Our customers build ribbed steel truck floors and weld them by hand, and they can't find enough welders. We want to offer them a twin-arm arc welding cell on rails: two six-axis arms that travel along a panel lying on a table.

1. Volume: 30 cells a year.
2. The panel is a tacked frame of steel tubes, 5,930 x 2,304 mm and 76 mm high. A spine 203 mm wide runs lengthwise, 320 mm off the middle; the end members are 178 mm wide. Between them, the torches must reach every seam on the top with the nozzle upright, without moving the panel.
3. An overhead crane lays the panel down. It must come to rest in the same place each time, with its top 550 to 750 mm above the floor.
4. Both torches weld at once: 350 A MIG at 60% duty, 1.2 mm wire.
5. Payload is 10 kg at each tool flange, to ISO 9409-1-40-4-M6.
6. The arms travel between seams at 3 m/s. A runaway at that speed must be caught mechanically.
7. The torch returns to a point within ±0.3 mm.
8. All that stands on the floor fits 9 x 5 m and weighs at most 5 t, panel included. The arms may swing beyond that.
9. Fixed parts that fitters must cross to get at the panel stay under 350 mm high.
10. Each torch is cleaned automatically wherever its arm happens to stand.
11. The cell works indoors on a concrete floor, among spatter and grinding dust.
12. Power (380 V three-phase), gas and 6 bar air arrive at one end.

We have welding, sheet-metal and machining shops. Regular suppliers give us castings, forgings, moulded and printed plastics, cut gears, springs, turned parts, and drive and control equipment.

---

**1. The seam that sets the reach**

The worst seam is where the spine meets an end member. From the nearer track it lies 1,532 mm across and, with the arm at the end of its travel, 592 mm along: √(1,532² + 592²) = 1,642 mm from the arm's axis.

The upper arm is 610 long. The forearm is 790 with a 215 offset, so 819 from elbow to wrist. With the shoulder 170 out, the wrist reaches 1,599. The torch neck bends 32°. With the nozzle plumb, the tip lies 180 beyond the wrist and 440 below it, which puts the wrist 311 above the shoulder. The tip then reaches 170 + √(1,429² − 311²) + 180 = 1,745 mm.

**2. A floor track on each side**

- Both arms on one track would have to reach seams 2,826 mm away.
- Overhead rails put a portal in the crane's way.
- One track on each side, centres 3,500 apart, keeps the cell 4,500 wide.

The arm reaches past its stopping point, so 5.0 m of travel on a 6.7 m bed serves the 5.93 m panel. The bed is too long for our mills. It is made in sections of 1,500, 3,700 and 1,500, bolted and dowelled together. The middle one is moved once on the mill while its seats are cut.

The table is 570 high, which puts the panel's top at 646. Three stops with lead-ins locate the panel, two on one side and one at the back.

The crane can leave the panel short of a stop, so two M16 screws in lugs push it home, one facing the side stops and one facing the back stop. At a friction of 0.5 its 424 kg resist with 2.1 kN. If it meets one side stop first, it has to turn about that stop. It then rubs on the table 2.8 m away on average, while the screw pushes 1.37 m away: 2.1 × 2.8 / 1.37 = 4.3 kN. The end screw is tightened last, against the rubbing at both sides too: 2.1 + 2 × 0.5 × 4.3 = 6.4 kN, or 0.2 × 16 × 6.4 = 20 N m on a hex key. Then both are slackened, so that the panel can grow with the heat. Before the next panel comes, they are wound back flush with their lugs, 33 / 2 = 16.5 turns, or it could land on them. The lugs end 44 mm below the panel's top, clear of the torches.

**3. A bed under 350 mm with its cables inside**

Foot, beam, milled pad, rail with block and carriage add up to 305 mm; the covers end at 322.

The covers' lips reach 6 mm past the rails' inner edges, to keep falling spatter off them. A fitter's foot puts some 1 kN on a lip's edge, 74 mm from the wall, and bends a strip about 150 wide. Sheet of 1.9 mm would see 820 MPa and fold onto the carriage. Plate of 4.76 mm sees 1,000 × 74 / (150 × 4.76² / 6) = 131 MPa, and dips about 5 mm of the 12 that it has.

The energy chain lies between the beams. Flat cross tubes, 38 high, leave it a radius of 76, which is 6.3 diameters of the thickest line (12 mm). The same tubes on edge would leave 44 mm, or 3.7 diameters, and the cables are rated for 5.

The beams are 203 x 102 x 6.35 tube on feet every 1,500. One beam carries at worst the whole moving weight (4.4 kN) plus the shoulder's peak moment over the 630 rail spacing (1.85 / 0.63 = 2.9 kN). FL³/48EI gives 0.12 mm. Filling the beams with concrete would damp them, but it adds 1.1 t and takes the cell past 5 t.

**4. Getting 450 kg to 3 m/s, and stopping it**

A 40 mm ball screw about 6 m long whirls at some 300 rpm even with clamped ends. At 40 mm lead it would need 4,500. We take a module 4 rack and a 20-tooth pinion.

- Speed: 716 rpm at the pinion, 3,580 at the 2 kW motor through 5:1; the motor allows 5,000.
- Force: 740 N rated, 2,200 N peak. 2,200 / 450 = 4.9 m/s².
- Mesh: the gearbox sits in a plate that swings on a dowel, so backlash is set at assembly.
- Runaway: ½ × 450 × 3² + 2,200 × 0.1 = 2,250 J. Each end of the carriage has a 3,400 J hydraulic buffer that meets the end plate 24 mm past the travel.

**5. What each arm axis needs and gets**

Link masses are estimates: upper arm 19 kg, elbow 16, forearm 11, wrist 4, harness 4.

- **J1:** about 80 kg m² at full stretch. A peak of 1,225 N m gives 15 rad/s², so 200°/s in 0.23 s, not counting the motor's own inertia. Ratio 130:1.
- **J2:** 9.81 × (10×1.55 + 4×1.45 + 11×1.19 + 16×0.81 + 19×0.3 + 4×0.7) = 548 N m, against 610 rated and 1,850 peak. 121:1.
- **J3:** 9.81 × (10×0.94 + 4×0.84 + 11×0.58 + 16×0.2) = 219 N m, against 245 and 612. 108:1.
- **J4:** 10 kg at 125 mm is 12 N m, against 76.
- **J5:** about 14 N m with the wrist's own weight, against 22.
- **J6:** 15 N m rated, enough for 10 kg held 150 mm off its axis.

J1 to J3 use cycloidal reducers whose own bearings carry the links. J4 to J6 use strain wave units, with J4 and J6 hollow for the torch cable. Twelve M12 screws at 35 kN hold the upper arm on J2 by friction: 12 × 35 × 0.058 × 0.15 = 3.7 kN m, twice the peak.

**6. Materials at sixty arms a year**

- Base and turret carry everything above them and move least: ductile iron, sand cast.
- Upper arm, elbow, forearm, its covers and the turret hood are A356, sand cast. Sixty sets a year don't justify dies. Most cast walls have at least 1.5° of draft, and most machined seats get 3 mm of stock.
- The wrist housing is nearly all bores and seats, so it is milled from 6061-T6.
- Elbow cap, cable guide and pinion guard are sintered PA12: complex shapes with little load.
- Beds, table and supply rack are sawn tube, bar and angle and laser-cut plate, welded. Rail and rack seats are milled after welding and stress relief, which removes the distortion.

**7. Wire, current and cables**

A feeder on the elbow adds 12.5 × 9.81 × 0.61 = 75 N m and takes J2 past its rating. It hangs in a well of the carriage instead, under a flush hatch, and a 1.1 kg pull drive in the elbow helps the wire along.

The harness rises through J1's centre to a clamp above it, loops past J2, runs inside the upper arm and loops past J3. The wire's conduit hangs outside in a bend of 160 mm radius. The torch cleaner stands on the carriage, 885 mm in front of the arm; at the end of the track it could cost a 5 m run each way.

**8. Bought parts**

Motors with brakes and absolute encoders, reducers, rails, belts, mitre gears, buffers, chain, torch, feeder, cleaner, power sources and controllers.

**Making**

- Weld each bed section, stress relieve it, mill its seats, tap and paint.
- Cast, mill and paint the arm's links. Drill a zero-gauge hole in both links of every joint.
- Cut, fold and coat covers and troughs.

**Assembly and service**

1. Anchor the table and place the rack with its units. Join, level and anchor the beds; fit troughs, chain, racks and rails.
2. Bolt the carriage to its blocks. Drop in the drive, swing it into mesh and clamp it.
3. Build the arm from base to upper arm. Build wrist and forearm on the bench, then join them to the elbow.
4. Thread the harness, close the covers and bolt the arm down.
5. Fit torch and cleaner; connect, set the zeros, test the stops.

The forearm comes off with its J4 reducer, because the pulley passes the elbow's hole. The torch cable draws out through the wrist.

**Check against the brief**

1. 30 a year: the processes suit it. Whether our mills have the hours for 180 bed sections isn't worked out, nor is the cost.
2. Reach: met, 1,745 against 1,642 mm. At that seam the arm is near its full stretch, and the torch can lean away from the arm by only about 12°.
3. Panel: met, top at 646 mm. The two screws push it against all three stops from wherever the crane lays it, up to 33 mm off. Only its weight holds it down, so heat distortion is to be tested.
4. 350 A at 60%: met by the power sources, one for each torch. The contact tip's 1.4 mm bore takes the 1.2 mm wire. Torch and pull drive are rated for 350 A, but their heating at 60% duty, and that of the welding cables in the arm, is to be tested.
5. 10 kg: not shown yet. The flange has the standard's four M6 on a 40 mm circle. J2 and J3 have the least reserve, about a tenth each on the estimated masses, with the load's centre at the flange. Held 80 mm ahead, it adds 8 N m and leaves 9 and 7%, so the links' masses must be worked out from the model. J5 reaches its rating when the load's centre lies 80 mm ahead of the flange.
6. 3 m/s: met on runs over 1.8 m, since speeding up and braking take 0.9 m each; between neighbouring ribs, which stand 640 mm apart and some of the short ones 320, it isn't reached. Over 320 mm it would take 3² / 0.32 = 28 m/s², nearly six times what the drive gives. Question to the buyer: are √(4.9 × 0.64) = 1.8 m/s and √(4.9 × 0.32) = 1.25 m/s enough there? Catching a runaway is to be tested. The buffers have the energy in hand, but at about 28 kN on a 42 mm lever the end plate bends at some 260 MPa, and S355 yields at 355. Inspect it after any hit. With the drive still pushing, the arm feels (28,000 − 2,200) / 450 = 57 m/s²: stretched across the track, its 67 kg m load J1 with 3.8 kN m, over three times the peak. A longer, softer buffer or a J1 that may slip has to be worked out.
7. ±0.3 mm: not shown. The rack's mesh alone is drawn with 0.3 mm of play, half the band; the play of all axes has to be summed, then tested.
8. Floor and mass: met, about 7.9 x 4.5 m with the cables behind the rack, and about 4 t (estimate).
9. Bed height: met, 322 mm.
10. Cleaning: met, the cleaner travels with the arm.
11. Spatter: missed at the rack, which lies open. Motors and most gears are sealed, the blocks have scrapers, and the covers shield the rails from the side and from above. Dust that drifts in between the lips is left to the scrapers and to cleaning. The plastic energy chain lies open to spatter too, and needs closed links that withstand it. The rack needs a sheet roof, for which the pinion guard must still be cut back. The roof has only 21 mm of height, between the rack's screws and the gearbox, and the pinion, which is lowered from above, reaches 8 mm over the teeth. How the roof is fixed there, and how it opens to let the drive in and out, has to be worked out.
12. Supplies: met, all enter at the rack's end.

Two more points need a life test. The lines twist 170° each way over some 270 mm in J1, and the 16 mm torch cable has only 0.3 mm of room all round in J6.

The model that follows has no roof over the rack yet. That holds up its release, and so does the question about speed, since a no would change the track's drive. The sums and changes still open above hold it up too.

design.py (build123d, millimetres) builds the pieces and their assembly, and ends with product, the parts list, where each made piece names the folder of its shop programs. Its other words: bodies: what moves as one, the first standing still; joins: how the copies of a body hold; joints: a tree, each at 0 in the pose drawn; couples: gears, screws, belts and cables; cables: drawn only; order: each copy with the way it comes from, and how far; show: about six seconds of the product at work; stands: false if it is held, hung or bolted down; mounted: what a wall, door or bench holds; yearly: how many are made in a year; spec: the ratings, loads, sizes and flows of such a product; drives: what moves each axis; tools: tool points with their payload. Part 1 of 6:

FILE: design.py
"""Twin-arm arc welding cell: two floor tracks, two six-axis arms, a table with its work, and a rack of supplies."""
import functools
import math
from bisect import bisect
from itertools import accumulate
from typing import NamedTuple

from build123d import *


WAYS = {"+X": Vector(1, 0, 0), "-X": Vector(-1, 0, 0), "+Y": Vector(0, 1, 0), "-Y": Vector(0, -1, 0), "+Z": Vector(0, 0, 1), "-Z": Vector(0, 0, -1)}
PITCH = {3: 0.5, 4: 0.7, 5: 0.8, 6: 1, 8: 1.25, 10: 1.5, 12: 1.75, 16: 2}  # ISO metric coarse
TAP_DRILL = {3: 2.5, 4: 3.3, 5: 4.2, 6: 5, 8: 6.8, 10: 8.5, 12: 10.2, 16: 14}
CLEARANCE = {3: 3.4, 4: 4.5, 5: 5.5, 6: 6.6, 8: 9, 10: 11, 12: 13.5, 16: 17.5}  # ISO 273, medium
WASHER = {8: (8.4, 16, 1.6), 10: (10.5, 20, 2), 12: (13, 24, 2.5)}  # ISO 7089, hardness 300 HV


class Holes(NamedTuple):
    """Equal round cuts from one side of a piece. Their mouths lie at level; spots are the two other coordinates."""
    side: str
    level: float
    spots: list
    d: float
    depth: float
    kind: str = "through"  # through, reamed, reamed blind, tapped, tapped through, or a flat-bottomed seat
    sink: tuple = (0, 0)  # counterbore or spot face: diameter, depth
    lead: float = 0  # lead-in chamfer

    def mouths(self, down=0.0):
        k = "XYZ".index(self.side[1])
        return [Vector(*s[:k], self.level, *s[k:]) - WAYS[self.side] * down for s in self.spots]

    def places(self, down=0.0):
        return [Plane(p, z_dir=WAYS[self.side]).location for p in self.mouths(down)]

    @property
    def drilled(self):
        """A blind thread is drilled three pitches deeper."""
        return self.depth + (3 * PITCH[self.d] if self.kind == "tapped" else 0)


def ring(circle, count, start=0.0, at=(0, 0)):
    turns = [math.radians(start + k * 360 / count) for k in range(count)]
    return [(at[0] + circle / 2 * math.cos(t), at[1] + circle / 2 * math.sin(t)) for t in turns]


def grid(a, b, at=(0, 0)):
    return [(at[0] + i * a / 2, at[1] + j * b / 2) for i, j in ((-1, -1), (1, -1), (1, 1), (-1, 1))]


def row(pitch, count):
    return [(k - (count - 1) / 2) * pitch for k in range(count)]


CENTRE = [(0, 0)]

# ---------------------------------------------------------------- track bed: x across, y along, from its middle
TRACK_X = 1750
END_SECTION, MID_SECTION = 1500, 3700
JOINT_Y = MID_SECTION / 2
TRACK_END = JOINT_Y + END_SECTION
RAIL_X = 315
FOOT_W, FOOT_L, FOOT_T, FOOT_X, FOOT_PITCH = 230, 290, 19.05, 370, 1500
ANCHOR_X, ANCHOR_HOLE = 435, 22
JACK_L, JACK_THREADS = 25, Holes("+Z", FOOT_T, [(50, y) for y in row(130, 2)], 16, FOOT_T, "tapped through")  # each foot is levelled on two screws, then grouted
BEAM_W, BEAM_H, BEAM_WALL = 101.6, 203.2, 6.35
BEAM_IN, BEAM_OUT, BEAM_TOP = RAIL_X - BEAM_W / 2, RAIL_X + BEAM_W / 2, FOOT_T + BEAM_H
PLATE_W, PLATE_T, EAR_TOP, NOTCH_Z, HORN_TOP = 1000, 15.88, 205, 126, 234
HORN_IN, BUFFER_HORN_IN = 265, 208
END_BEAM, MID_BEAM = END_SECTION - 2 * PLATE_T, MID_SECTION - 2 * PLATE_T
CROSS_W, CROSS_H, CROSS_WALL, CROSS_Y = 101.6, 38.1, 4.76, (-3000, -1500, -750, 0, 750, 1500, 3000)  # they lie flat, to leave height for the energy chain
WEB_T, GUSSET_W, GUSSET_H, GUSSET_GAP = 9.53, 110, 125, 250
RIB_W, RIB_L, RIB_Z = 125, 130, (70, 153)
PAD_W, PAD_T, SEAT_DEPTH = 50.8, 15.875, 3.175  # the seats of rails and rack are milled into pads and ledges after welding and stress relief
RAIL_Z = BEAM_TOP + PAD_T - SEAT_DEPTH
RAIL_W, RAIL_H, RAIL_L, RAIL_GAP = 28, 26, 3320, 0.2  # size 30 profile rail
RAIL_PITCH, RAIL_SEAT = 80, RAIL_W + 0.2  # the master rail is pushed against its seat's shoulder, and the other is set parallel to it
RAIL_HOLES = Holes("+Z", RAIL_H, [(0, y) for y in row(RAIL_PITCH, 42)], CLEARANCE[8], RAIL_H, sink=(14, 12))  # the caps that close them are left off
RAIL_Y = (RAIL_L + RAIL_GAP) / 2
RAIL_SCREW_Y = [s * RAIL_Y + y for s in (-1, 1) for _, y in RAIL_HOLES.spots]
BLOCK_W, BLOCK_L, BLOCK_H = 60, 98, 45  # size 30 ball block, height over the rail's foot
BLOCK_THREADS = Holes("+Z", BLOCK_H, grid(40, 40), 8, 11, "tapped")
RACK_MODULE, RACK_TEETH, RACK_BAR, RACK_COUNT, RACK_GAP, RACK_Z = 4, 66, 38.1, 8, 0.4, 181  # module and teeth
RACK_PITCH = math.pi * RACK_MODULE
RACK_L = RACK_TEETH * RACK_PITCH
LEDGE_W, LEDGE_T, LEDGE_SHOULDER = 31.75, 22.225, 4
PAD_SEAT, LEDGE_SEAT = row(RAIL_SEAT, 2), (-LEDGE_W / 2, LEDGE_W / 2 - LEDGE_SHOULDER)
RACK_X = BEAM_IN - LEDGE_SHOULDER - RACK_BAR + RACK_MODULE  # pitch line
LEDGE_X = BEAM_IN - LEDGE_W / 2
RACK_HOLES = Holes("+Z", RACK_BAR, [(LEDGE_X - RACK_X, y) for y in row(RACK_L / 4, 4)], CLEARANCE[8], RACK_BAR)
RACK_SCREW_Y = row(RACK_L / 4, 4 * RACK_COUNT)
END_Y = JOINT_Y + END_SECTION / 2
# Pads and ledges, each as its middle and its length. The middle section is longer than the router's table, so it has them in halves: it is shifted once, and clocked on the finished half
END_STRIP, FRONT_STRIP, MID_PAD = (END_Y, END_BEAM), (-END_Y, END_BEAM), (MID_BEAM / 4, MID_BEAM / 2)
MID_LEDGE = (RACK_SCREW_Y[20], MID_BEAM - 2 * RACK_SCREW_Y[20])  # centred on its fifth screw, so that both halves are alike
SHEET_T, BEND_R = 1.9, 2
COVER_Z, COVER_H, COVER_LIP, COVER_GAP, COVER_SCREW_Z = 183, 139, 76, 2, 195
COVER_T, COVER_BEND = 4.76, 5  # the lip lies over the rail, and bears a fitter's foot
COVER_SCREWS = 4
STIFFENER, STIFFENER_FOOT, STIFFENER_T, STIFFENER_AT = (25, 84), (110, 35), 4.76, (140, 43)  # on the inside of each end cover: from its middle toward that of the track, and up
END_COVER, MID_COVER = END_SECTION, MID_SECTION / 2
TROUGH_X, TROUGH_W, TROUGH_H, TROUGH_L, TROUGH_SLOT = 62, 195, 109, 2200, 150
TROUGH_Z = FOOT_T + CROSS_H  # its floor lies below the end plates' notch
TROUGH_SLOT_Y, TROUGH_SLOT_R = 200, 15  # the supply lines rise here
TROUGH_SCREW_SLOT = 14  # takes up the welding tolerance of the cross tubes
TROUGH_SCREW_Y = (-3000, -1500, -750, 750, 1500, 3000)
CROSS_THREAD = Holes("+Z", CROSS_H / 2, [(TROUGH_X, 0)], 6, CROSS_WALL, "tapped through")
EAR_HOLES = Holes("+Z", PLATE_T, grid(916, 148, (0, 112)), CLEARANCE[12], PLATE_T)
DOWEL_D, DOWEL_L = 12, 30
EAR_DOWELS = Holes("+Z", PLATE_T, [(x, 112) for x in row(916, 2)], DOWEL_D - 0.02, PLATE_T, "reamed")  # reamed through both plates once the seats are in line
LUG_T, LUG_L, LOCK_WASHER_T = 1.2, 30, 1  # on the earth bolt
STOP_W, STOP_H, STOP_Z, STOP_SCREW_Z = 57, 156, 144, (168, 200)
STOP_HOLES = Holes("+Z", PLATE_T, [(0, z - STOP_Z) for z in STOP_SCREW_Z], CLEARANCE[10], PLATE_T)
STOP_THREADS = Holes("+Z", PLATE_T, [(s * RAIL_X, z) for s in (-1, 1) for z in STOP_SCREW_Z], 10, PLATE_T, "tapped through")
CAM_X, CAM_Y, CAM_L, CAM_H, CAM_RAMP, CAM_T = 279.5, 3230, 170, 33, 35, 4.76  # 1.7 under a switch that senses 4


def cover_screws(length):
    return row(length / COVER_SCREWS, COVER_SCREWS)


def beam_threads(length):
    ys = cover_screws(END_COVER) if length == END_BEAM else [s * MID_COVER / 2 + y for s in (-1, 1) for y in cover_screws(MID_COVER)]
    return Holes("+X", BEAM_W / 2, [(y, COVER_SCREW_Z - FOOT_T - BEAM_H / 2) for y in ys], 5, BEAM_WALL, "tapped through")


def strip_threads(middle, length, screws, thickness):
    """The threads of a rail pad or rack ledge: those screws of the whole run that fall on it."""
    return Holes("+Z", thickness / 2 - SEAT_DEPTH, [(0, y - middle) for y in screws if abs(y - middle) < length / 2], 8, thickness - SEAT_DEPTH, "tapped through")


# ---------------------------------------------------------------- servo motors: flange face at z = 0, shaft along +z
class Servo(NamedTuple):
    frame: float
    length: float
    flange: float
    spigot: float
    spigot_h: float
    circle: float
    screw: int
    screws: int
    shaft: float
    shaft_l: float
    key: float  # DIN 6885 width; 0 for a flat

    def holes(self):
        return Holes("-Z", -self.flange, ring(self.circle, self.screws, 45), CLEARANCE[self.screw], self.flange)

    @property
    def plug(self):
        return 0, 0.62 * self.frame, -0.9 * self.length


SERVO_130 = Servo(130, 168, 14, 110, 6, 145, 8, 4, 22, 40, 6)  # track, J1, J2
SERVO_80 = Servo(80, 145, 8, 70, 3, 90, 5, 4, 19, 35, 6)  # J3
SERVO_60 = Servo(60, 118, 6.5, 50, 3, 70, 4, 4, 14, 30, 5)  # J4
SERVO_40 = Servo(40, 112, 5.5, 30, 2.5, 46, 4, 2, 8, 21, 0)  # J5, J6
KEYWAY = {5: 2.3, 6: 2.8, 10: 3.3}  # DIN 6885 depth in the hub
PLAY, SLIDE, PRESS, FLAT = 0.04, 0.02, 0.06, 0.5  # on the diameter: clearance of a spigot and of a keyed hub, interference of a turned press fit; depth of a shaft's flat

# ---------------------------------------------------------------- carriage: z = 0 on its top, J1 axis at the origin
STROKE, STROKE_START = 5000, -2195
CARRIAGE_W, CARRIAGE_T, CARRIAGE_NEAR, CARRIAGE_FAR = 700, 25.4, -1010, 400
CARRIAGE_Z = RAIL_Z + BLOCK_H + CARRIAGE_T
BLOCKS = [(s * RAIL_X, y) for s in (-1, 1) for y in (-900, 290)]
PINION_TEETH, PINION_W, PINION_BORE, PINION_KEY, PINION_Z, BACKLASH = 20, 42, 32, 10, -126, 0.15
DRIVE_AT = (RACK_X - RACK_MODULE * PINION_TEETH / 2, 290)  # the drive lies behind the arm's base
# The gearbox is piloted in a plate that swings on a dowel to set the mesh, and is clamped from above
DRIVE_PLATE, DRIVE_T, DRIVE_HOLE, DRIVE_PIVOT = ((-68, 100), (-92, 70)), 12.7, 96, [(0, -78)]
DRIVE_SCREWS = Holes("+Z", DRIVE_T, [(-48, -78), (48, -78), (84, -30), (84, 50)], 13.5, DRIVE_T)
GEARBOX_RATIO, GEARBOX_W, GEARBOX_AXIS_Z, GEARBOX_FACE, GEARBOX_SPIGOT, GEARBOX_CIRCLE = 5, 115, 105, 95, 110, 136
GEARBOX_THREADS = Holes("-Z", 0, ring(GEARBOX_CIRCLE, 4, 45), 8, 16, "tapped")
GEARBOX_MOTOR_THREADS = Holes("+Y", GEARBOX_FACE, ring(SERVO_130.circle, 4, 45, (0, GEARBOX_AXIS_Z)), 8, 16, "tapped")
DRIVE_CUTS = {
    "pilot": Holes("+Z", DRIVE_T, CENTRE, GEARBOX_SPIGOT, DRIVE_T, "seat", lead=0.5),
    "gearbox": Holes("-Z", 0, GEARBOX_THREADS.spots, CLEARANCE[8], DRIVE_T),
    "pivot": Holes("+Z", DRIVE_T, DRIVE_PIVOT, DOWEL_D + SLIDE, DRIVE_T, "reamed"),
    "clamping screws": DRIVE_SCREWS,
}
PINION_THREAD = Holes("-Z", PINION_Z - DRIVE_T + 0.5, CENTRE, 12, 26, "tapped")
END_WASHER_D, END_WASHER_T = 45, 6.35
GUARD_D, GUARD_WALL, GUARD_TAB, GUARD_GAP = 102, 3, 6, 4
GUARD_HOLES = Holes("-Z", -CARRIAGE_T - GUARD_TAB, ring(128, 4)[1:], CLEARANCE[5], GUARD_TAB)
# A hydraulic buffer under each end of the carriage meets the end plate's horn 24 past the stroke. It takes 450 kg from 3 m/s with the drive still pushing:
# 2,250 J in 100 mm, at about 28 kN
BUFFER_X, BUFFER_DROP, BUFFER_INSET = -222, 68, 40
BUFFER_D, BUFFER_PITCH, BUFFER_BODY, BUFFER_OUT, BUFFER_ROD, BUFFER_HEAD, BUFFER_NUT = 64, 2, 181, 145, 20, (48, 25), (76, 10)
STRIKER_W, STRIKER_L, STRIKER_H = 76.2, 101.6, 108  # it holds the buffer
STRIKERS = [(BUFFER_X, CARRIAGE_NEAR + BUFFER_INSET + STRIKER_L / 2), (BUFFER_X, CARRIAGE_FAR - BUFFER_INSET - STRIKER_L / 2)]
STRIKER_THREADS = Holes("+Z", 0, grid(44, 70), 12, 21, "tapped")
STRIKER_BORE = Holes("+Y", STRIKER_L / 2, [(0, -BUFFER_DROP)], BUFFER_D + 0.5, STRIKER_L, "seat")
SWITCH_SIZE = (20, 50, 22)
SWITCHES = [(CAM_X, CARRIAGE_NEAR + 30), (CAM_X, CARRIAGE_FAR - 30)]
SWITCH_HOLES = Holes("-Z", -SWITCH_SIZE[2], [(0, y) for y in row(36, 2)], CLEARANCE[4], SWITCH_SIZE[2], sink=(8, 6))
# The feeder's open case hangs in a well of the carriage, with spool and rolls facing up under a flush hatch
FEEDER_AT, FEEDER_WELL, FEEDER_DEPTH, HATCH_T, HATCH_GAP, HATCH_GRIP = (-150, -540), (216, 410), 100, 3.04, 1, (90, 28)
FEEDER_OUTLETS = {"wire": (-30, 215, -75), "supply": (30, 215, -60)}
FEEDER_INLETS = {"gas": (113, 112, -46), "feeder": (113, 132, -46), "welding 1": (113, 156, -46), "welding 2": (113, 182, -46)}
FEEDER_HOLES = Holes("-Z", -6, grid(170, 438), CLEARANCE[8], 6)
FEED_HOLE = 64
# The energy chain lies in the trough, from the middle cross tube to the carriage's underside; a split clamp grips the lines at each end
CHAIN_W, CHAIN_H, CHAIN_BAND, CHAIN_PITCH, CHAIN_LINKS, CHAIN_BRACKET, CHAIN_END = 145, 50, 10, 56, 55, (36, 8), 22
CHAIN_STILL = (3, 1)  # links at the fixed and at the moving end that stay straight over the whole stroke
SPACER, SPACER_T = (160, 90), 19.05
CHAIN_AT, CHAIN_FLOOR = (TROUGH_X, -492), TROUGH_Z + SHEET_T
CHAIN_R = (CARRIAGE_Z - CARRIAGE_T - SPACER_T - CHAIN_FLOOR - CHAIN_H) / 2
CHAIN_HOLES = Holes("+Z", CHAIN_BRACKET[1], [(x, -CHAIN_END) for x in row(90, 2)], CLEARANCE[6], CHAIN_BRACKET[1])
CLAMP, CLAMP_GRIP, CLAMPS_AT = (160, 24, CHAIN_H / 2), 0.4, [(TROUGH_X, CHAIN_AT[1] + CHAIN_END), (TROUGH_X, CARRIAGE_FAR - 20)]
CLAMP_HOLES = Holes("-Z", 0, [(x, 0) for x in row(144, 2)], CLEARANCE[6], CLAMP[2], sink=(11, 20))
CHAIN_END_SPOTS = CHAIN_HOLES.spots + [(x, CHAIN_END) for x, _ in CLAMP_HOLES.spots]
CHAIN_THREADS = CROSS_THREAD._replace(spots=[(TROUGH_X + x, y) for x, y in CHAIN_END_SPOTS])
SPACER_HOLES = Holes("+Z", SPACER_T, CHAIN_END_SPOTS, CLEARANCE[6], SPACER_T)
# Place across the chain, and diameter. No line is over 12, so the chain bends them at 6 diameters or more; they are TPE chain cables, rated for 5.
LANES = {"gas": (-57, 8), "feeder": (-48, 8), "welding 1": (-37, 12), "welding 2": (-24, 12), "power 1": (-11, 12), "power 2": (2, 12), "power 3": (15, 12),
         "signal": (28, 10), "track": (42, 12), "air": (56, 8)}
BASE_BOLTS, BASE_DOWELS = grid(320, 320), [(160, -115), (160, 115)]
DOWEL_SLOT = (DOWEL_D + SLIDE, 14, 5.56)  # width, length, corner: the second dowel only clocks the base
POST_AT, POST_W, POST_WALL, POST_H = (0, -885), 82.55, 4.76, 622
POST_FOOT_W, POST_FOOT_T, POST_TOP_W, POST_TOP_T = 230, 12.7, 190, 9.53
POST_FOOT_HOLES = Holes("+Z", POST_FOOT_T, grid(180, 180), CLEARANCE[10], POST_FOOT_T)
POST_TOP_HOLES = Holes("-Z", 0, grid(124, 124), CLEARANCE[6], POST_TOP_T)
POST_VENT, FOOT_VENT = 26, (-22, 0)  # the cleaner's lines come up beside the chain
CLEANER_W, CLEANER_H = 153, 335
CLEANER_THREADS = POST_TOP_HOLES._replace(d=6, depth=14, kind="tapped")
FITTING_T, FITTING_PITCH = 3, 56
FITTING_HOLES = Holes("+Z", FITTING_T, [(x, 0) for x in row(FITTING_PITCH, 2)], CLEARANCE[4], FITTING_T)
TRAY_Z, REGULATOR_Z, BOTTLE_Z = 608, 535, 392  # up the post
POST_THREADS = [Holes(side, -POST_W / 2, [(a, z) for z in heights for a in row(FITTING_PITCH, 2)], 4, POST_WALL, "tapped through")
                for side, heights in (("-X", [TRAY_Z]), ("-Y", [REGULATOR_Z, BOTTLE_Z]))]
POST_PORTS = Holes("-Y", -POST_W / 2, [(-12, REGULATOR_Z - 40), (12, REGULATOR_Z - 40), (22, BOTTLE_Z - 60)], 10, POST_WALL)  # air in, air out, fluid


def around(centres, spots):
    return [(x + a, y + b) for x, y in centres for a, b in spots]


CARRIAGE_HOLES = {
    "blocks": Holes("+Z", 0, around(BLOCKS, BLOCK_THREADS.spots), CLEARANCE[8], CARRIAGE_T, sink=(14, 9)),
    "strikers": Holes("+Z", 0, around(STRIKERS, STRIKER_THREADS.spots), CLEARANCE[12], CARRIAGE_T, sink=(20, 13)),
    "gearbox": Holes("+Z", 0, around([DRIVE_AT], GEARBOX_THREADS.spots), 18, CARRIAGE_T),  # room for the heads of its screws
    "drive plate": Holes("+Z", 0, around([DRIVE_AT], DRIVE_SCREWS.spots), 10, CARRIAGE_T, "tapped through"),
    "base": Holes("+Z", 0, BASE_BOLTS, 16, CARRIAGE_T, "tapped through"),
    "dowels": Holes("+Z", 0, BASE_DOWELS + around([DRIVE_AT], DRIVE_PIVOT), DOWEL_D - 0.02, CARRIAGE_T, "reamed"),
    "post": Holes("+Z", 0, around([POST_AT], POST_FOOT_HOLES.spots), 10, CARRIAGE_T, "tapped through"),
    "feeder": Holes("-Z", -CARRIAGE_T, around([FEEDER_AT], FEEDER_HOLES.spots), 8, 16, "tapped"),
    "switches": Holes("-Z", -CARRIAGE_T, around(SWITCHES, SWITCH_HOLES.spots), 4, 11, "tapped"),
    "clamps": Holes("-Z", -CARRIAGE_T, around(CLAMPS_AT, CLAMP_HOLES.spots), 6, 14, "tapped"),
    "chain": Holes("+Z", 0, around([CHAIN_AT], CHAIN_HOLES.spots), CLEARANCE[6], CARRIAGE_T, sink=(12, 7)),
    "guard": Holes("-Z", -CARRIAGE_T, around([DRIVE_AT], GUARD_HOLES.spots), 5, 9, "tapped"),
    "cleaner lines": Holes("+Z", 0, around([POST_AT], [FOOT_VENT]), POST_VENT, CARRIAGE_T),
}

# ---------------------------------------------------------------- arm: lengths, ranges and the two poses
SHOULDER_OUT, SHOULDER_UP, UPPER_ARM, ELBOW_UP, FOREARM, FLANGE_X = 170, 470, 610, 215, 790, 125
J4_FACE = 345  # from the elbow to the forearm's root
WRIST_X = FOREARM - J4_FACE
# The arm's own ranges: in the cell, zones in the controller keep it off table, post and floor.
RANGES = {"J1": (-170, 170), "J2": (-90, 155), "J3": (-85, 150), "J4": (-150, 150), "J5": (-135, 135), "J6": (-210, 210)}
TORCH_LIFT = 5  # degrees of J3 that take the torch out from between the ribs before the track runs
BASE_FRONT = -90  # both bases face the near end of the track
PARKED_Y = -1230
POSES = {"near": dict(x=-TRACK_X, y=PARKED_Y, heading=-9, lean=11, dip=36), "far": dict(x=TRACK_X, y=PARKED_Y, heading=-180, lean=7, dip=35)}


class Cycloid(NamedTuple):
    """A cycloidal reducer whose flange bears on the housing at z = 0, with its output toward +z."""
    pilot: float
    back: float
    flange: float
    flange_t: float
    case_circle: float
    case_screw: int
    case_screws: int
    hub: float
    face: float
    hub_circle: float
    hub_screw: int
    hub_screws: int
    bore: float
    pin: float = 0  # radius at which a dowel clocks the arm on its hub

    def case_holes(self):
        return Holes("+Z", self.flange_t, ring(self.case_circle, self.case_screws, 180 / self.case_screws), CLEARANCE[self.case_screw], self.flange_t)

    def hub_threads(self):
        return Holes("+Z", self.face, ring(self.hub_circle, self.hub_screws), self.hub_screw, 20, "tapped")

    def hub_pin(self):
        return Holes("+Z", self.face, [(self.pin, 0)], HUB_PIN_D - 0.02, HUB_PIN_L / 2, "reamed blind")


J1_UNIT = Cycloid(182, 18, 222, 18, 204, 8, 8, 150, 60, 116, 12, 6, 66)
J2_UNIT = Cycloid(160, 24, 189, 20, 174, 8, 16, 140, 42, 116, 12, 12, 36, 40)
J3_UNIT = Cycloid(113, 24, 133, 18, 123, 5, 16, 100, 40, 72, 8, 12, 32, 21)
HUB_PIN_D, HUB_PIN_L = 8, 24
HUB_SLOT, HUB_SLOT_DEPTH, HUB_SLOT_VENT = (9, HUB_PIN_D + SLIDE, 3.2), 13, 7  # length toward the axis, width, corner: the pilot centres the arm, and the pin only clocks it
O_CORD, O_GROOVE, O_GROOVE_W, O_RING_Z = 3, 2.5, 4, -9
FACE_CORD, FACE_DEPTH, FACE_W, HUB_RING = 1.5, 1.15, 2.1, 70  # O-rings that shut the grease rooms at the motors and under the J1 hub
PLUG_THREAD, PLUG_SCREW_L = 6, 8  # two plugs a joint: grease goes in at one and out at the other
J1_RATIO, J2_RATIO, J3_RATIO, J4_RATIO, J5_RATIO, J6_RATIO = 32.5, 121, 108, 50, 80, 50
GEAR_MODULE, GEAR_BACKLASH = 1.5, 0.08
CENTRE_TEETH, J1_TEETH, J1_PINION_W = 104, 26, 17
PINION_HUB_WALL, PINION_HUB_L, PINION_SCREW = 6, 12, 5
STOCK = 3  # on the machined faces of castings


def hub_thread(s, width):
    """The set screw in the hub of a motor's pinion, a quarter turn from the key."""
    return Holes("+Y", s.shaft / 2 + PINION_HUB_WALL, [(0, width + PINION_HUB_L / 2)], PINION_SCREW, PINION_HUB_WALL + 1, "tapped through")


def zero_hole(side, level, spot, depth=5):
    """Each joint has one in both of its links. At the joint's zero they stand in one plane and take a two-pin gauge, by which the encoder is set."""
    return Holes(side, level, [spot], 4, depth, "reamed blind")


def sealed_pilot(name, side, level, spots, ring_d, d, depth, lead=0.5):
    """A pilot whose mouth is recessed for an O-ring."""
    return {f"{name} seal": Holes(side, level, spots, ring_d + 2 * FACE_W, FACE_DEPTH, "seat"),
            f"{name} pilot": Holes(side, level - FACE_DEPTH * int(side[0] + "1"), spots, d, depth - FACE_DEPTH, "seat", lead=lead)}


# base: z up from the carriage, connector box toward +y
BASE_FOOT, BASE_FOOT_T, BASE_D, BASE_H, BASE_WALL = 370, 22, 352, 168, 10
BASE_RIBS = (23, 157, 203, 247, 293, 337)
BOX_W, BOX_H, BOX_END, BOX_WALL, BOX_RIM, BOX_MOUTH = 216, 145, 370, 9, 16, (168, 128)
J1_SEAT, BASE_WEB = 70, 48
# J1's hard stop: a buffered pin under the deck meets a lug in the base's bowl at 171.5 degrees each way
J1_LUG_W, J1_LUG_IN, J1_STOP_R, J1_STOP_SCREW, J1_STOP_D, J1_STOP_L = 21, 134, 147, 16, 26, 25
TUBE_D, TUBE_SEAT, TUBE_BORE, TUBE_TOP, SEAL_D, SEAL_W = 60, 58, 52, 198, 75, 8
PANEL_SCREWS = grid(192, 96, (0, 72))
BASE_CUTS = {
    "bolts": Holes("+Z", BASE_FOOT_T + 2, BASE_BOLTS, CLEARANCE[16], BASE_FOOT_T + 2, sink=(32, 4)),
    "dowel": Holes("-Z", 0, BASE_DOWELS[:1], DOWEL_D + SLIDE, BASE_FOOT_T, "reamed"),
    "hub face": Holes("+Z", J1_SEAT + 6 + STOCK, CENTRE, 184, STOCK, "seat"),
    "hub pilot": Holes("+Z", J1_SEAT + 6, CENTRE, J1_UNIT.hub, 6, "seat", lead=0.8),
    **sealed_pilot("tube", "+Z", J1_SEAT, CENTRE, HUB_RING, TUBE_SEAT, J1_SEAT - BASE_WEB + 3),
    "hub screws": Holes("-Z", BASE_WEB - 2, J1_UNIT.hub_threads().spots, CLEARANCE[12], J1_SEAT - BASE_WEB + 2, sink=(22, 2)),
    "drains": Holes("-Z", BASE_WEB, ring(250, 4, 45), 11, 16),
    "plate": Holes("+Y", BOX_END, PANEL_SCREWS, 5, 10, "tapped"),
    "J1 zero": zero_hole("-Y", -173, (0, BASE_H - 12), 5.5),
}
SOCKET_PLATE, SOCKET_PLATE_T, SOCKET_Z = (210, 138), 3.04, 42
SOCKETS = {"signal": -68, "power": -13, "cleaner": 38, "switches": 67}
SIGNAL_SOCKET = (36, 25, Holes("+Z", 3, grid(28.3, 28.3)[::2], CLEARANCE[3], 3))  # flange, barrel, screws
POWER_SOCKET = (69.9, 63.5, Holes("+Z", 3, grid(55.6, 55.6), CLEARANCE[4], 3))  # MIL-DTL-5015 shell 40
SENSOR_SOCKET = (26, 14, Holes("+Z", 3, grid(19.8, 19.8)[::2], CLEARANCE[3], 3))  # M12
SOCKET_SIZES = dict(zip(SOCKETS, (SIGNAL_SOCKET, POWER_SOCKET, SENSOR_SOCKET, SENSOR_SOCKET)))
BOARD, BOARD_T, BOARD_AT, STANDOFF_L = (130, 50), 1.6, (0, 101), 10
BOARD_PLUGS, BOARD_PLUG_H = (45, -45), 9
BOARD_HOLES = Holes("+Z", BOARD_T, grid(120, 40), 3.2, BOARD_T)
CELL_AT = (0, -9)
CELL_HOLES = Holes("+Z", BOARD_T, grid(46.5, 12, CELL_AT)[1::2], 2.6, BOARD_T)  # of a Keystone 2460 holder for one AA cell

# turret: z up from the carriage, x forward, y to the left
DECK_D, DECK_Z, DECK_TOP, DECK_BACK, DECK_W, DECK_R = 370, 170, 190, -212, 286, 45
J1_CASE_Z = J1_SEAT + J1_UNIT.face
J1_BOSS_D, J1_PINION_BOSS, J1_MOTOR_Z = 232, 68, 192
J1_MOTOR_X = -GEAR_MODULE * (CENTRE_TEETH + J1_TEETH) / 2
J1_PINION_Z = J1_MOTOR_Z - SERVO_130.shaft_l
SHOULDER_BACK, SHOULDER_WALL, SHOULDER_WINDOW = 44, 11, (255, 60, 80)
# rows: height, front, back, left, right, fullness, parting
SHOULDER_ROWS = [(178, -176, 60, -140, 140, 2.3, 0), (235, -174, 55, -112, 137, 2.5, 0), (290, -184, 25, -68, 110, 3, 0), (340, -208, -20, -36, 74, 4, 0),
                 (400, -246, -70, -30, 66, 5, 0), (470, -262, -82, -30, 66, 5, 0)]
RING_LEFT = 36  # the motor recesses of J2 and J3 stand so far left of the arm's middle
J2_RING_D, J2_RING_RIGHT, J2_RECESS, J2_CASE, J2_MOTOR_Z = 216, 73, 190, 44, -4
J2_WEB = J2_CASE - J2_UNIT.back - 2 - J2_MOTOR_Z
J2_AT = [(SHOULDER_OUT, SHOULDER_UP)]
HOOD_FRONT, HOOD_W, HOOD_TOP, HOOD_SLOPE, HOOD_FACET, HOOD_WALL, HOOD_EDGE, HOOD_TAB, HOOD_FLUTE = 42, 280, 364, 5, (-52, 38), 4, 12, 5, 12
HOOD_SCREWS = grid(100, 266, (-95, 0))
HOOD_SLOT, HOOD_STOCK = 5.6, 1.5  # the screws stand in open slots, by which a T-slot cutter reaches their seats at the foot of the flutes
HOOD_NOTCH = (68, 64)
# Place in the cable tube, place across the clamp, and diameter. The supply line takes welding current, gas and the pull drive's cores to the elbow.
HARNESS = {"J1": ((-3, 18), 24, 10), "J2": ((10, 13), 12, 10), "supply": ((13, -4), -3, 16), "elbow": ((-4, -16), -20, 14)}
CONDUIT_AT, CONDUIT_D, TORCH_CABLE_D = (-17, 1), 9, 16  # the torch cable has 50 mm2 of copper round its liner and gas tube
HARNESS_CLAMP_Z, HARNESS_CLAMP_H, HARNESS_CLAMP_X, HARNESS_CLAMP_W, CLAMP_POST = 285, 20, (-10, 2, 18), 108, (12.7, 3)  # x of its back, split and front; tube and wall
CLAMP_POST_L = HARNESS_CLAMP_Z - J1_MOTOR_Z - STOCK
HARNESS_HOLES = Holes("+Z", HARNESS_CLAMP_Z + HARNESS_CLAMP_H, [(10, y) for y in row(92, 2)], CLEARANCE[6], HARNESS_CLAMP_H)
HARNESS_SCREWS = Holes("-X", HARNESS_CLAMP_X[0], [(y, HARNESS_CLAMP_Z + HARNESS_CLAMP_H / 2) for y in row(70, 2)], CLEARANCE[4], HARNESS_CLAMP_X[1] - HARNESS_CLAMP_X[0])
HARNESS_NUTS = HARNESS_SCREWS._replace(level=HARNESS_CLAMP_X[1], d=4, depth=HARNESS_CLAMP_X[2] - HARNESS_CLAMP_X[1], kind="tapped through")
TURRET_CUTS = {
    "J1 face": Holes("-Z", J1_CASE_Z - STOCK, CENTRE, 282, STOCK, "seat"),
    "J1 pilot": Holes("-Z", J1_CASE_Z, CENTRE, J1_UNIT.pilot, DECK_Z - J1_CASE_Z, "seat", lead=1),
    "seal": Holes("-Z", DECK_Z, CENTRE, SEAL_D, SEAL_W, "seat", lead=0.5),
    "tube": Holes("-Z", DECK_Z + SEAL_W, CENTRE, TUBE_D + 3, J1_MOTOR_Z + STOCK - DECK_Z - SEAL_W, "seat"),
    "J1 threads": Holes("-Z", J1_CASE_Z, J1_UNIT.case_holes().spots, 8, 19, "tapped"),
    "motor face": Holes("+Z", J1_MOTOR_Z + STOCK, [(J1_MOTOR_X, 0)], 174, STOCK, "seat"),
    **sealed_pilot("motor", "+Z", J1_MOTOR_Z, [(J1_MOTOR_X, 0)], SERVO_130.spigot, SERVO_130.spigot, 7),
    "pinion room": Holes("+Z", J1_MOTOR_Z - 7, [(J1_MOTOR_X, 0)], 50, J1_MOTOR_Z - 7 - J1_PINION_Z + 2, "seat"),
    "motor threads": Holes("+Z", J1_MOTOR_Z, ring(SERVO_130.circle, 4, 45, (J1_MOTOR_X, 0)), 8, 13, "tapped"),
    "J1 plugs": Holes("+Z", J1_MOTOR_Z, [(-26, -35), (-26, 35)], PLUG_THREAD, J1_MOTOR_Z - DECK_Z, "tapped through"),
    "harness threads": Holes("+Z", J1_MOTOR_Z + STOCK, HARNESS_HOLES.spots, 6, 13, "tapped"),
    "hood threads": Holes("+Z", J1_MOTOR_Z + STOCK, HOOD_SCREWS, 5, 14, "tapped", sink=(20, STOCK)),
    "J2 recess": Holes("-Y", -J2_RING_RIGHT, J2_AT, J2_UNIT.flange + 5, J2_RING_RIGHT - J2_CASE, "seat"),
    "J2 pilot": Holes("-Y", -J2_CASE, J2_AT, J2_UNIT.pilot, J2_UNIT.back + 2, "seat", lead=1),
    "J2 threads": Holes("-Y", -J2_CASE, around(J2_AT, J2_UNIT.case_holes().spots), 8, 17, "tapped"),
    "J2 motor face": Holes("+Y", STOCK + 1 - J2_MOTOR_Z, J2_AT, 172, STOCK + 1, "seat"),
    **sealed_pilot("J2 motor", "+Y", -J2_MOTOR_Z, J2_AT, SERVO_130.spigot, SERVO_130.spigot, J2_WEB),
    "J2 motor threads": Holes("+Y", -J2_MOTOR_Z, around(J2_AT, SERVO_130.holes().spots), 8, 13, "tapped"),
    "J2 plugs": Holes("+Y", -J2_MOTOR_Z, around(J2_AT, ring(148, 2, 90)), PLUG_THREAD, J2_WEB, "tapped through"),
    "J1 stop": Holes("-Z", DECK_Z, [(J1_STOP_R, 0)], J1_STOP_SCREW, DECK_TOP + 2 - DECK_Z, "tapped through", sink=(30, 2)),
    "J1 zero": zero_hole("+X", DECK_D / 2, (0, (DECK_Z + DECK_TOP) / 2)),
    "J2 zero": zero_hole("-X", SHOULDER_OUT - J2_RING_D / 2 + 1, (-58, SHOULDER_UP), 5.5),
}

# upper arm: x from J2 to J3, y backward, z to the right
ARM_PARTING, ARM_WALL, J2_BOSS_R, J3_BOSS_R = 108, 9, 105, 70
ARM_ROWS = [(-105, -105, 105, 82, 170, 6), (5, -105, 105, 82, 170, 6), (70, -92, 92, 82, 168, 6), (160, -68, 68, 82, 163, 5), (280, -56, 56, 81, 156, 4.5),
            (450, -57, 57, 79, 151, 4.5), (550, -65, 65, 78, 149, 5), (605, -70, 70, 78, 148, 6), (680, -70, 70, 78, 148, 6)]
ARM_ROOM = (135, 462)
ARM_WINDOWS, ARM_WINDOW = (190, 420), (64, 44)  # the harness goes in and out here
WINDOW_GROMMET, WINDOW_LINES, RUBBER_GRIP = (80, 89), {"elbow": -10, "supply": 9}, 0.6  # its z, the lines' y, and how far it squeezes them
J2_POCKET, J3_POCKET = (82, 122, 48, 110), (52, 135, 29, 109)  # radius, reach along the arm, half width there, floor
J3_CASE = 40
J2_OUT, J3_OUT, J2_PAD, J3_PAD = J2_CASE + J2_UNIT.face, J3_CASE + J3_UNIT.face, 79, 75
# The hub screws are drawn to 35 kN at J2 and 15 kN at J3: that holds 1.6 times the peak torque or more, and their washers press the casting with under 120 MPa
ARM_CUTS = {
    "tooling": Holes("-Z", 78, [(100, 32), (100, -32), (505, 15), (505, -15)], 9, 33),  # they hold the casting down on the router
    "J2 face": Holes("-Z", J2_PAD - STOCK, CENTRE, 172, STOCK, "seat"),
    "J2 pilot": Holes("-Z", J2_PAD, CENTRE, J2_UNIT.hub, J2_OUT - J2_PAD, "seat", lead=1),
    "J3 face": Holes("-Z", J3_PAD - STOCK, [(UPPER_ARM, 0)], 124, STOCK, "seat"),
    "J3 pilot": Holes("-Z", J3_PAD, [(UPPER_ARM, 0)], J3_UNIT.hub, J3_OUT - J3_PAD, "seat", lead=1),
    "J2 screws": Holes("+Z", J2_POCKET[3] + 1, J2_UNIT.hub_threads().spots, CLEARANCE[12], J2_POCKET[3] + 1 - J2_OUT, sink=(26, 3)),
    "J3 screws": Holes("+Z", J3_POCKET[3] + 1, around([(UPPER_ARM, 0)], J3_UNIT.hub_threads().spots), CLEARANCE[8], J3_POCKET[3] + 1 - J3_OUT, sink=(17, 3)),
    "J2 pin": Holes("-Z", J2_OUT, J2_UNIT.hub_pin().spots, HUB_SLOT_VENT, J2_POCKET[3] - J2_OUT),  # through the floor of the pin's slot
    "J3 pin": Holes("-Z", J3_OUT, around([(UPPER_ARM, 0)], J3_UNIT.hub_pin().spots), HUB_SLOT_VENT, J3_POCKET[3] - J3_OUT),
    "J2 zero": zero_hole("+Y", J2_BOSS_R + 1, (0, ARM_PARTING), 6),
    "J3 zero": zero_hole("+Y", J3_BOSS_R + 1, (UPPER_ARM, ARM_PARTING), 6),
}

# elbow: x along the forearm from J3, y up, z to the right
J3_RING_D, J3_RING_RIGHT, J3_RECESS, J3_MOTOR_Z = 154, 70, 124, -8
J3_WEB = J3_CASE - J3_UNIT.back - 2 - J3_MOTOR_Z
NECK_ANGLE, HORN_ANGLE, ELBOW_WALL = 42, 139, 7
NECK_ROWS = [(20, -68, 66, -30, 62, 5, 0), (90, -66, 62, -38, 60, 5, 0), (160, -68, 64, -50, 56, 4.5, 0), (270, -70, 66, -54, 56, 4.5, 0)]
HORN_ROWS = [(45, -52, 48, -30, 22, 5, 0), (100, -36, 36, -29, 21, 5, 0), (160, -22, 22, -27, 19, 4, 0)]
HORN_POCKET, HORN_WEB = [(84, -27), (138, -8), (138, 8), (84, 27)], (-12, 6)
BARREL_ROWS = [(50, 120, 284, -64, 64, 3, 0), (92, 116, 300, -80, 80, 3.2, 0), (150, 114, 304, -84, 84, 3.2, 0), (212, 114, 303, -85, 85, 3.2, 0),
               (262, 120, 299, -83, 83, 2.9, 0), (305, 137, 291, -76, 76, 2.2, 0)]
CAP_SEAM, CAP_FLOOR, CAP_WALL, CAP_EDGE, SEAM = 212, 128, 3, 22, 0.8
CAP_LAND = 1.5  # the inside of its lower edge is cut back to this height
CAP_RAKE = (110, 200)  # the seam rises from this x to this y, so that two cheeks tie the barrel to the neck
NECK_CEILING, NECK_HATCH = 114, ((140, 22), 38)  # the neck is a closed box up to the barrel; J3's lead passes its ceiling
CAP_PORT_Y, CAP_PORT, CAP_PORT_L, CAP_LINES = 195, (70, 34), 10, {"wire": ELBOW_UP, "supply": 196, "elbow": 176}  # the oval in its back, and the y of the lines in it
CAP_VENT, CAP_VENT_SLOT = (150, 262), (46, 5)  # on its left side
NECK_WINDOW, NECK_GROMMET, J3_LEAD = (130, 44), (-66, -58), 8
BARREL_FRONT, BARREL_WEB, J4_CASE, BARREL_HOLE = 302, 282, 296, 68  # the J4 pulley passes the hole, so that the forearm comes off with its reducer
J4_AT = [(ELBOW_UP, 0)]
J4_CASE_D, J4_FLANGE_D, J4_FLANGE_T, J4_SPIGOT, J4_SHAFT, J4_BORE, J4_SHAFT_END = 118, 142, 14, 110, 45, 36, 216  # size 32 hollow strain wave unit
J4_GUARD = (34, 31, 200)  # tube, bore, rear end: it turns with the output, and keeps the lines off the fast shaft
BELT_PITCH, BELT_T, BELT_LINE = 3, 1.2, 0.76  # HTD 3M: a pulley is so much smaller than its pitch circle
J4_TEETH, J4_MOTOR_TEETH, J4_BELT, J4_BELT_W, J4_PULLEY_W, J4_HUB = 64, 36, 264, 15, 18, (58, 10)  # the belt runs dry
J4_PULLEY_SEAT = J4_SHAFT - 2
J4_PULLEY_THREADS = [Holes(side, J4_HUB[0] / 2, [(0, J4_PULLEY_W + J4_HUB[1] / 2)], 4, 8.5, "tapped through") for side in ("+X", "+Y")]
J4_MOTOR_THREAD = Holes("+Y", 17, [(0, J4_PULLEY_W / 2)], 3, 11, "tapped through")
J4_RUNS = (J4_BELT - (J4_TEETH + J4_MOTOR_TEETH) * BELT_PITCH / 2) / 4
J4_CENTRES = J4_RUNS + math.sqrt(J4_RUNS ** 2 - ((J4_TEETH - J4_MOTOR_TEETH) * BELT_PITCH / math.pi) ** 2 / 8)
J4_THREADS = Holes("-X", J4_CASE, ring(100, 6), 5, 12, "tapped")
J4_HOLES = Holes("-X", J4_FACE - J4_FLANGE_T, ring(132, 8, 22.5), CLEARANCE[5], J4_FLANGE_T)
BULKHEAD_X, BULKHEAD_T, BULKHEAD_D, BULKHEAD_HOLE, BULKHEAD_BOSS = 204, 6.35, 144, 38, 18
J4_MOTOR_ANGLE = 215
J4_MOTOR_AT = ring(2 * J4_CENTRES, 1, J4_MOTOR_ANGLE)[0]
BULKHEAD_SCREWS = ring(150, 4, 225)[1:]
BULKHEAD_HOLES, BULKHEAD_SLOT = Holes("-Z", 0, BULKHEAD_SCREWS, CLEARANCE[5], BULKHEAD_T), 7.5  # slotted, to tension the belt
CAP_SCREWS, CAP_TAB = [(14, -64), (14, 64)], 5
# The pull drive stands on the J4 axis under the cap; the torch cable plugs into its front, and is drawn out through the wrist to change it
PULL_BACK, PULL_NOSE, PULL_THREADS = 74, 165, Holes("+Z", 0, [(29, -4), (29, 30)], 4, 12, "tapped")
JUNCTION_AT, JUNCTION = (-29, 37), (22, 56, 26)
JUNCTION_HOLES = Holes("-Z", -4, [(0, y) for y in row(48, 2)], CLEARANCE[3], 4)
ELBOW_CUTS = {
    "J3 recess": Holes("+Z", J3_RING_RIGHT, CENTRE, J3_UNIT.flange + 3, J3_RING_RIGHT - J3_CASE, "seat"),
    "J3 pilot": Holes("+Z", J3_CASE, CENTRE, J3_UNIT.pilot, J3_UNIT.back + 2, "seat", lead=0.8),
    "J3 threads": Holes("+Z", J3_CASE, J3_UNIT.case_holes().spots, 5, 14, "tapped"),
    "motor face": Holes("-Z", J3_MOTOR_Z - STOCK - 1, CENTRE, 110, STOCK + 1, "seat"),
    **sealed_pilot("motor", "-Z", J3_MOTOR_Z, CENTRE, SERVO_80.spigot, SERVO_80.spigot, J3_WEB, 0.3),
    "motor threads": Holes("-Z", J3_MOTOR_Z, SERVO_80.holes().spots, 5, 14, "tapped"),
    "J3 plugs": Holes("-Z", J3_MOTOR_Z, ring(96, 2, 90), PLUG_THREAD, J3_WEB, "tapped through"),
    "J4 face": Holes("+X", BARREL_FRONT + STOCK, J4_AT, 176, STOCK, "seat"),
    "J4 pilot": Holes("+X", BARREL_FRONT, J4_AT, J4_CASE_D, BARREL_FRONT - J4_CASE, "seat", lead=0.8),
    "J4 screws": Holes("-X", BARREL_WEB - 1, around(J4_AT, J4_THREADS.spots), CLEARANCE[5], J4_CASE - BARREL_WEB + 1, sink=(11, 2)),
    "bulkhead": Holes("-X", BULKHEAD_X + BULKHEAD_T - 2, around(J4_AT, BULKHEAD_SCREWS), 5, 14, "tapped", sink=(20, 2)),
    "eye": Holes("+Z", 84, [(240, 248)], 8, 16, "tapped through"),  # for a lifting eye
    "J3 zero": zero_hole("-X", 1 - J3_RING_D / 2, (0, 56)),
    "J4 zero": zero_hole("+Y", 296, (290, 0), 8),
}
BULKHEAD_CUTS = {  # the plate's x is the elbow's y
    "motor pilot": Holes("-Z", 0, [J4_MOTOR_AT], SERVO_60.spigot, BULKHEAD_T, "seat"),
    "motor": Holes("-Z", 0, ring(SERVO_60.circle, 4, J4_MOTOR_ANGLE + 45, J4_MOTOR_AT), 4, BULKHEAD_T, "tapped through"),
    "pull drive": Holes("+Z", BULKHEAD_T, PULL_THREADS.spots, CLEARANCE[4], BULKHEAD_T),
    "cap": Holes("-Z", 0, CAP_SCREWS, 4, BULKHEAD_T, "tapped through"),
    "junction": Holes("-Z", 0, around([JUNCTION_AT], JUNCTION_HOLES.spots), 3, BULKHEAD_T, "tapped through"),
}

# forearm: x from its root, y up, z to the right; the side covers are slices of the same body
FOREARM_ROWS = [(10, -68, 70, -68, 68, 2.3, 0), (55, -62, 82, -82, 82, 3.6, 0), (110, -48, 87, -90, 90, 5, 0), (190, -31, 81, -90, 90, 5, 0), (280, -32, 68, -90, 90, 5, 0),
                (370, -44, 56, -90, 90, 5, 0), (440, -52, 52, -90, 90, 5, 0), (497, -52, 52, -90, 90, 5, 0)]
FOREARM_TIP_R, FOREARM_WALL, ROOT_D, ROOT_T, ROOT_BORE = 52, 9, 150, 18, 56
SIDE_Z, SIDE_START, SIDE_WALL, SIDE_STOCK = 64, 56, 4, 2
SLOT_START, SLOT_W, FORK_START, FORK_W = 212, 56, 325, 88
WRIST_LEADS, TORCH_LINE = [(9, -8), (9, 8)], (-2, 0)  # y and z at which they pass the root
MOTOR_ROOM = (ROOT_T, 222, 55)  # from, to, half width
PRONG_POCKET, PRONG_FLOOR = [(240, -14), (300, -14), (300, 30), (240, 42)], 40
PULLEY_TEETH, BELT_W, PULLEY_Z, PULLEY_W, J5_BELT, J6_BELT = 30, 9, 71, 12, 750, 645
PULLEY_D = PULLEY_TEETH * BELT_PITCH / math.pi - BELT_LINE
PULLEY_THREAD = Holes("+X", PULLEY_D / 2, [(0, PULLEY_W / 2)], 3, PULLEY_D / 2 - 3, "tapped through")
WRIST_MOTOR_Y, MOTOR_WINDOW = 34, 62


def belt_span(length):
    return (length - PULLEY_TEETH * BELT_PITCH) / 2


def belt_motor(length):
    return WRIST_X - math.sqrt(belt_span(length) ** 2 - WRIST_MOTOR_Y ** 2), WRIST_MOTOR_Y


MOTOR_PLATE, MOTOR_PLATE_T, MOTOR_PLATE_SCREWS = (92, 50), 4.76, [(x, 0) for x in row(77, 2)]
MOTOR_SEAT, MOTOR_SEAT_R, MOTOR_SEAT_Z = (98, 52), 9.5, 62  # each plate slides in a sunk seat, so that the pulleys run clear of the cover's cast inside
MOTOR_PLATE_CUTS = [Holes("+Z", MOTOR_PLATE_T, CENTRE, SERVO_40.spigot, MOTOR_PLATE_T, "seat"),
                    Holes("+Z", MOTOR_PLATE_T, SERVO_40.holes().spots, 4, MOTOR_PLATE_T, "tapped through")]
SIDE_SCREWS, SIDE_BOSS, SIDE_SEAT = [(95, -30), (232, 58), (312, 44), (388, 36), (312, -18)], 13, 80
J5_AT = [(WRIST_X, 0)]
SIZE_17_FLANGE, SIZE_17_CIRCLE, J5_CASE_D, J5_FLANGE_Z, J5_FLANGE_T, J5_HUB_D, J5_SPIGOT = 80, 72, 64, 60, 8, 56, 16  # size 17 strain wave units
J5_HOLES = Holes("+Z", J5_FLANGE_Z + J5_FLANGE_T, ring(SIZE_17_CIRCLE, 6), CLEARANCE[3], J5_FLANGE_T)
WRIST_BEARING, WRIST_BEARING_Z = (55, 72, 9), -52  # 6811
SHAFT_BEARING = (10, 22, 6)  # 6900 2RS
RING_PRESS = 0.01  # interference of a ring, which also has a shoulder; twice that in aluminium
SHAFT_SEAT, WRIST_SEAT = SHAFT_BEARING[1] - RING_PRESS, WRIST_BEARING[1] - 2 * RING_PRESS


def side_cuts(side, belt):
    s = WAYS[side].Z
    return [Holes(side, s * SIDE_Z, [belt_motor(belt)], MOTOR_WINDOW, 24, "seat"),
            Holes(side, s * MOTOR_SEAT_Z, around([belt_motor(belt)], MOTOR_PLATE_SCREWS), 4, 10, "tapped through"),
            Holes(side, s * SIDE_Z, SIDE_SCREWS[1:], 4, 11, "tapped"),
            Holes(side, s * SIDE_Z, SIDE_SCREWS[:1], 4, 16, "tapped through")]  # into the motors' room

FOREARM_CUTS = {
    "root face": Holes("-X", -STOCK, CENTRE, ROOT_D + 6, STOCK, "seat"),
    "root pilot": Holes("-X", 0, CENTRE, J4_SPIGOT, 4, "seat", lead=0.5),
    "root threads": Holes("-X", 0, J4_HOLES.spots, 5, 12, "tapped"),
    "J5 recess": Holes("+Z", SIDE_Z, J5_AT, SIZE_17_FLANGE + 1, SIDE_Z - J5_FLANGE_Z, "seat"),
    "J5 pilot": Holes("+Z", J5_FLANGE_Z, J5_AT, J5_CASE_D, J5_FLANGE_Z - FORK_W / 2 + 1, "seat", lead=0.5),
    "J5 threads": Holes("+Z", J5_FLANGE_Z, around(J5_AT, J5_HOLES.spots), 3, 10, "tapped"),
    "bearing": Holes("-Z", -SIDE_Z, J5_AT, WRIST_SEAT, SIDE_Z + WRIST_BEARING_Z, "seat", lead=0.8),
    "bearing shoulder": Holes("-Z", WRIST_BEARING_Z, J5_AT, 67, -WRIST_BEARING_Z - FORK_W / 2 + 1, "seat"),
    "J4 zero": zero_hole("+Y", ROOT_D / 2, (8, 0)),
    "J5 zero": zero_hole("+Y", FOREARM_TIP_R - 1, (WRIST_X, 54), 6),
    **dict(zip(("J5 window", "J5 plate", "right cover", "right cover's root"), side_cuts("+Z", J5_BELT))),
    **dict(zip(("J6 window", "J6 plate", "left cover", "left cover's root"), side_cuts("-Z", J6_BELT))),
}


def side_holes(side):
    return Holes(side, WAYS[side].Z * (SIDE_SEAT + 12), SIDE_SCREWS, CLEARANCE[4], SIDE_SEAT + 12 - SIDE_Z, sink=(8, 12))


# wrist: x from J5 toward the flange, z to the right
WRIST_R, WRIST_W, WRIST_FRONT, WRIST_WEB, CABLE_SLOT, CABLE_SLOT_END = 41, 84, 72, 32, 24, 24
# The cable guide fills the slot and shuts the mitre gears' grease room; it, the carrier and both reducers are bedded in flange sealant.
# Its flared throat bends the torch cable no tighter than 3 diameters, and an O-ring seals it on the J6 guard tube
GUIDE_GAP, GUIDE_THROAT, GUIDE_FLARE, GUIDE_MOUTH, GUIDE_WALL, GEAR_ROOM = 0.2, 17, 40, 6, 6, 44
GUIDE_HOLES = Holes("-X", -WRIST_R, [(-33, -5), (33, 5)], CLEARANCE[3], WRIST_R + CABLE_SLOT_END, sink=(6.5, 55))
J6_GUARD, GUIDE_CORD = (18, 16.6), 1.5  # tube and bore: it turns with the output
CARRIER_PILOT, CARRIER_IN, CARRIER_OUT, CARRIER_RIM, CARRIER_BORE = 42, -30, -66, 59, 19
CARRIER_HOLES = Holes("-Z", CARRIER_OUT, ring(48.5, 4, 45), CLEARANCE[3], -WRIST_W / 2 - CARRIER_OUT)
J5_THREADS = Holes("-Z", WRIST_W / 2, ring(33, 8, 22.5), 4, 11, "tapped")
MITRE_TEETH, MITRE_FACE, MITRE_HUB, MITRE_BACKLASH = 25, 7, 34, 0.08
J6_CASE_D, J6_CASE_L, J6_FLANGE_T, J6_HUB_D, J6_FACE, J6_SHAFT, J6_BORE, J6_SHAFT_END = 62, 14, 12, 60, 100, 25, 19, 22
J6_HOLES = Holes("+X", WRIST_FRONT + J6_FLANGE_T, ring(SIZE_17_CIRCLE, 6, 30), CLEARANCE[3], J6_FLANGE_T)
J6_THREADS = Holes("+X", J6_FACE, ring(50, 8, 22.5), 4, 11, "tapped")
WRIST_CUTS = {
    "carrier": Holes("-Z", -WRIST_W / 2, CENTRE, CARRIER_PILOT, WRIST_W / 2 + WRIST_WEB, "seat", lead=0.5),
    "carrier threads": Holes("-Z", -WRIST_W / 2, CARRIER_HOLES.spots, 3, 8, "tapped"),
    "J5 spigot": Holes("+Z", WRIST_W / 2, CENTRE, J5_SPIGOT, WRIST_W / 2 - WRIST_WEB, "reamed"),
    "J5 screws": Holes("+Z", WRIST_W / 2, J5_THREADS.spots, CLEARANCE[4], WRIST_W / 2 - WRIST_WEB),
    "J6 pilot": Holes("+X", WRIST_FRONT, CENTRE, J6_CASE_D, J6_CASE_L + 1, "seat", lead=0.5),
    "gear room": Holes("+X", WRIST_FRONT - J6_CASE_L - 1, CENTRE, GEAR_ROOM, WRIST_FRONT - J6_CASE_L - 11, "seat"),
    "J6 threads": Holes("+X", WRIST_FRONT, J6_HOLES.spots, 3, 10, "tapped"),
    "guide threads": Holes("-X", CABLE_SLOT_END, GUIDE_HOLES.spots, 3, 9, "tapped"),
    "top plug": Holes("+Y", WRIST_R, [(42, 0)], PLUG_THREAD, WRIST_R - GEAR_ROOM / 2 + 1, "tapped through"),
    "bottom plug": Holes("-Y", -WRIST_R, [(42, 0)], PLUG_THREAD, WRIST_R - GEAR_ROOM / 2 + 1, "tapped through"),
    "J5 zero": zero_hole("+Y", WRIST_R, (0, 27)),
    "J6 zero": zero_hole("+Y", WRIST_R, (64, 0)),
}
# tool flange and torch: z along J6 from the flange's face, which is ISO 9409-1-40-4-M6
TOOL_D, TOOL_L, TOOL_PILOT = 84, 35, 25
TOOL_SEAT = J6_FACE - FLANGE_X
TOOL_CUTS = {
    "screws": Holes("+Z", 0, J6_THREADS.spots, CLEARANCE[4], -TOOL_SEAT, sink=(8, 10)),
    "torch": Holes("+Z", 0, ring(40, 4), 6, 13, "tapped"),
    "dowel": Holes("+Z", 0, ring(40, 1, 45), 6, -TOOL_SEAT, "reamed"),
    "J6 zero": zero_hole("+X", TOOL_D / 2, (0, -TOOL_L / 2)),
}
MOUNT_D, MOUNT_L, NECK_D, NECK_STRAIGHT, NECK_BEND, NECK_R, TORCH_TIP = 88, 111, 22, 195, 32, 70, 132
MOUNT_HOLES = Holes("+Z", MOUNT_L, TOOL_CUTS["torch"].spots, CLEARANCE[6], MOUNT_L, sink=(11, MOUNT_L - 19))

# ---------------------------------------------------------------- table, work and rack
TUBE, TUBE_WALL = 38.1, 2.4
TABLE_H, TABLE_X, LEG_Y = 570, (-1190, 0, 1190), (-3035, -2425, -1060, 305, 1670, 3035)
BRACE_Z, BRACE_PITCH, BRACES = 196, 810, 8
WORK_L, WORK_W, WORK_H, WORK_WALL, WORK_SIDE, WORK_RIB, WORK_SPINE, SPINE_X, WORK_RIBS = 5930, 2304, 76.2, 3.2, 76.2, 177.8, 203.2, -320, 10
RIB_H = 63.5  # lower than the frame, for a fillet weld all round
EARTH_D, EARTH_L, EARTH_X = 50, 55, 340
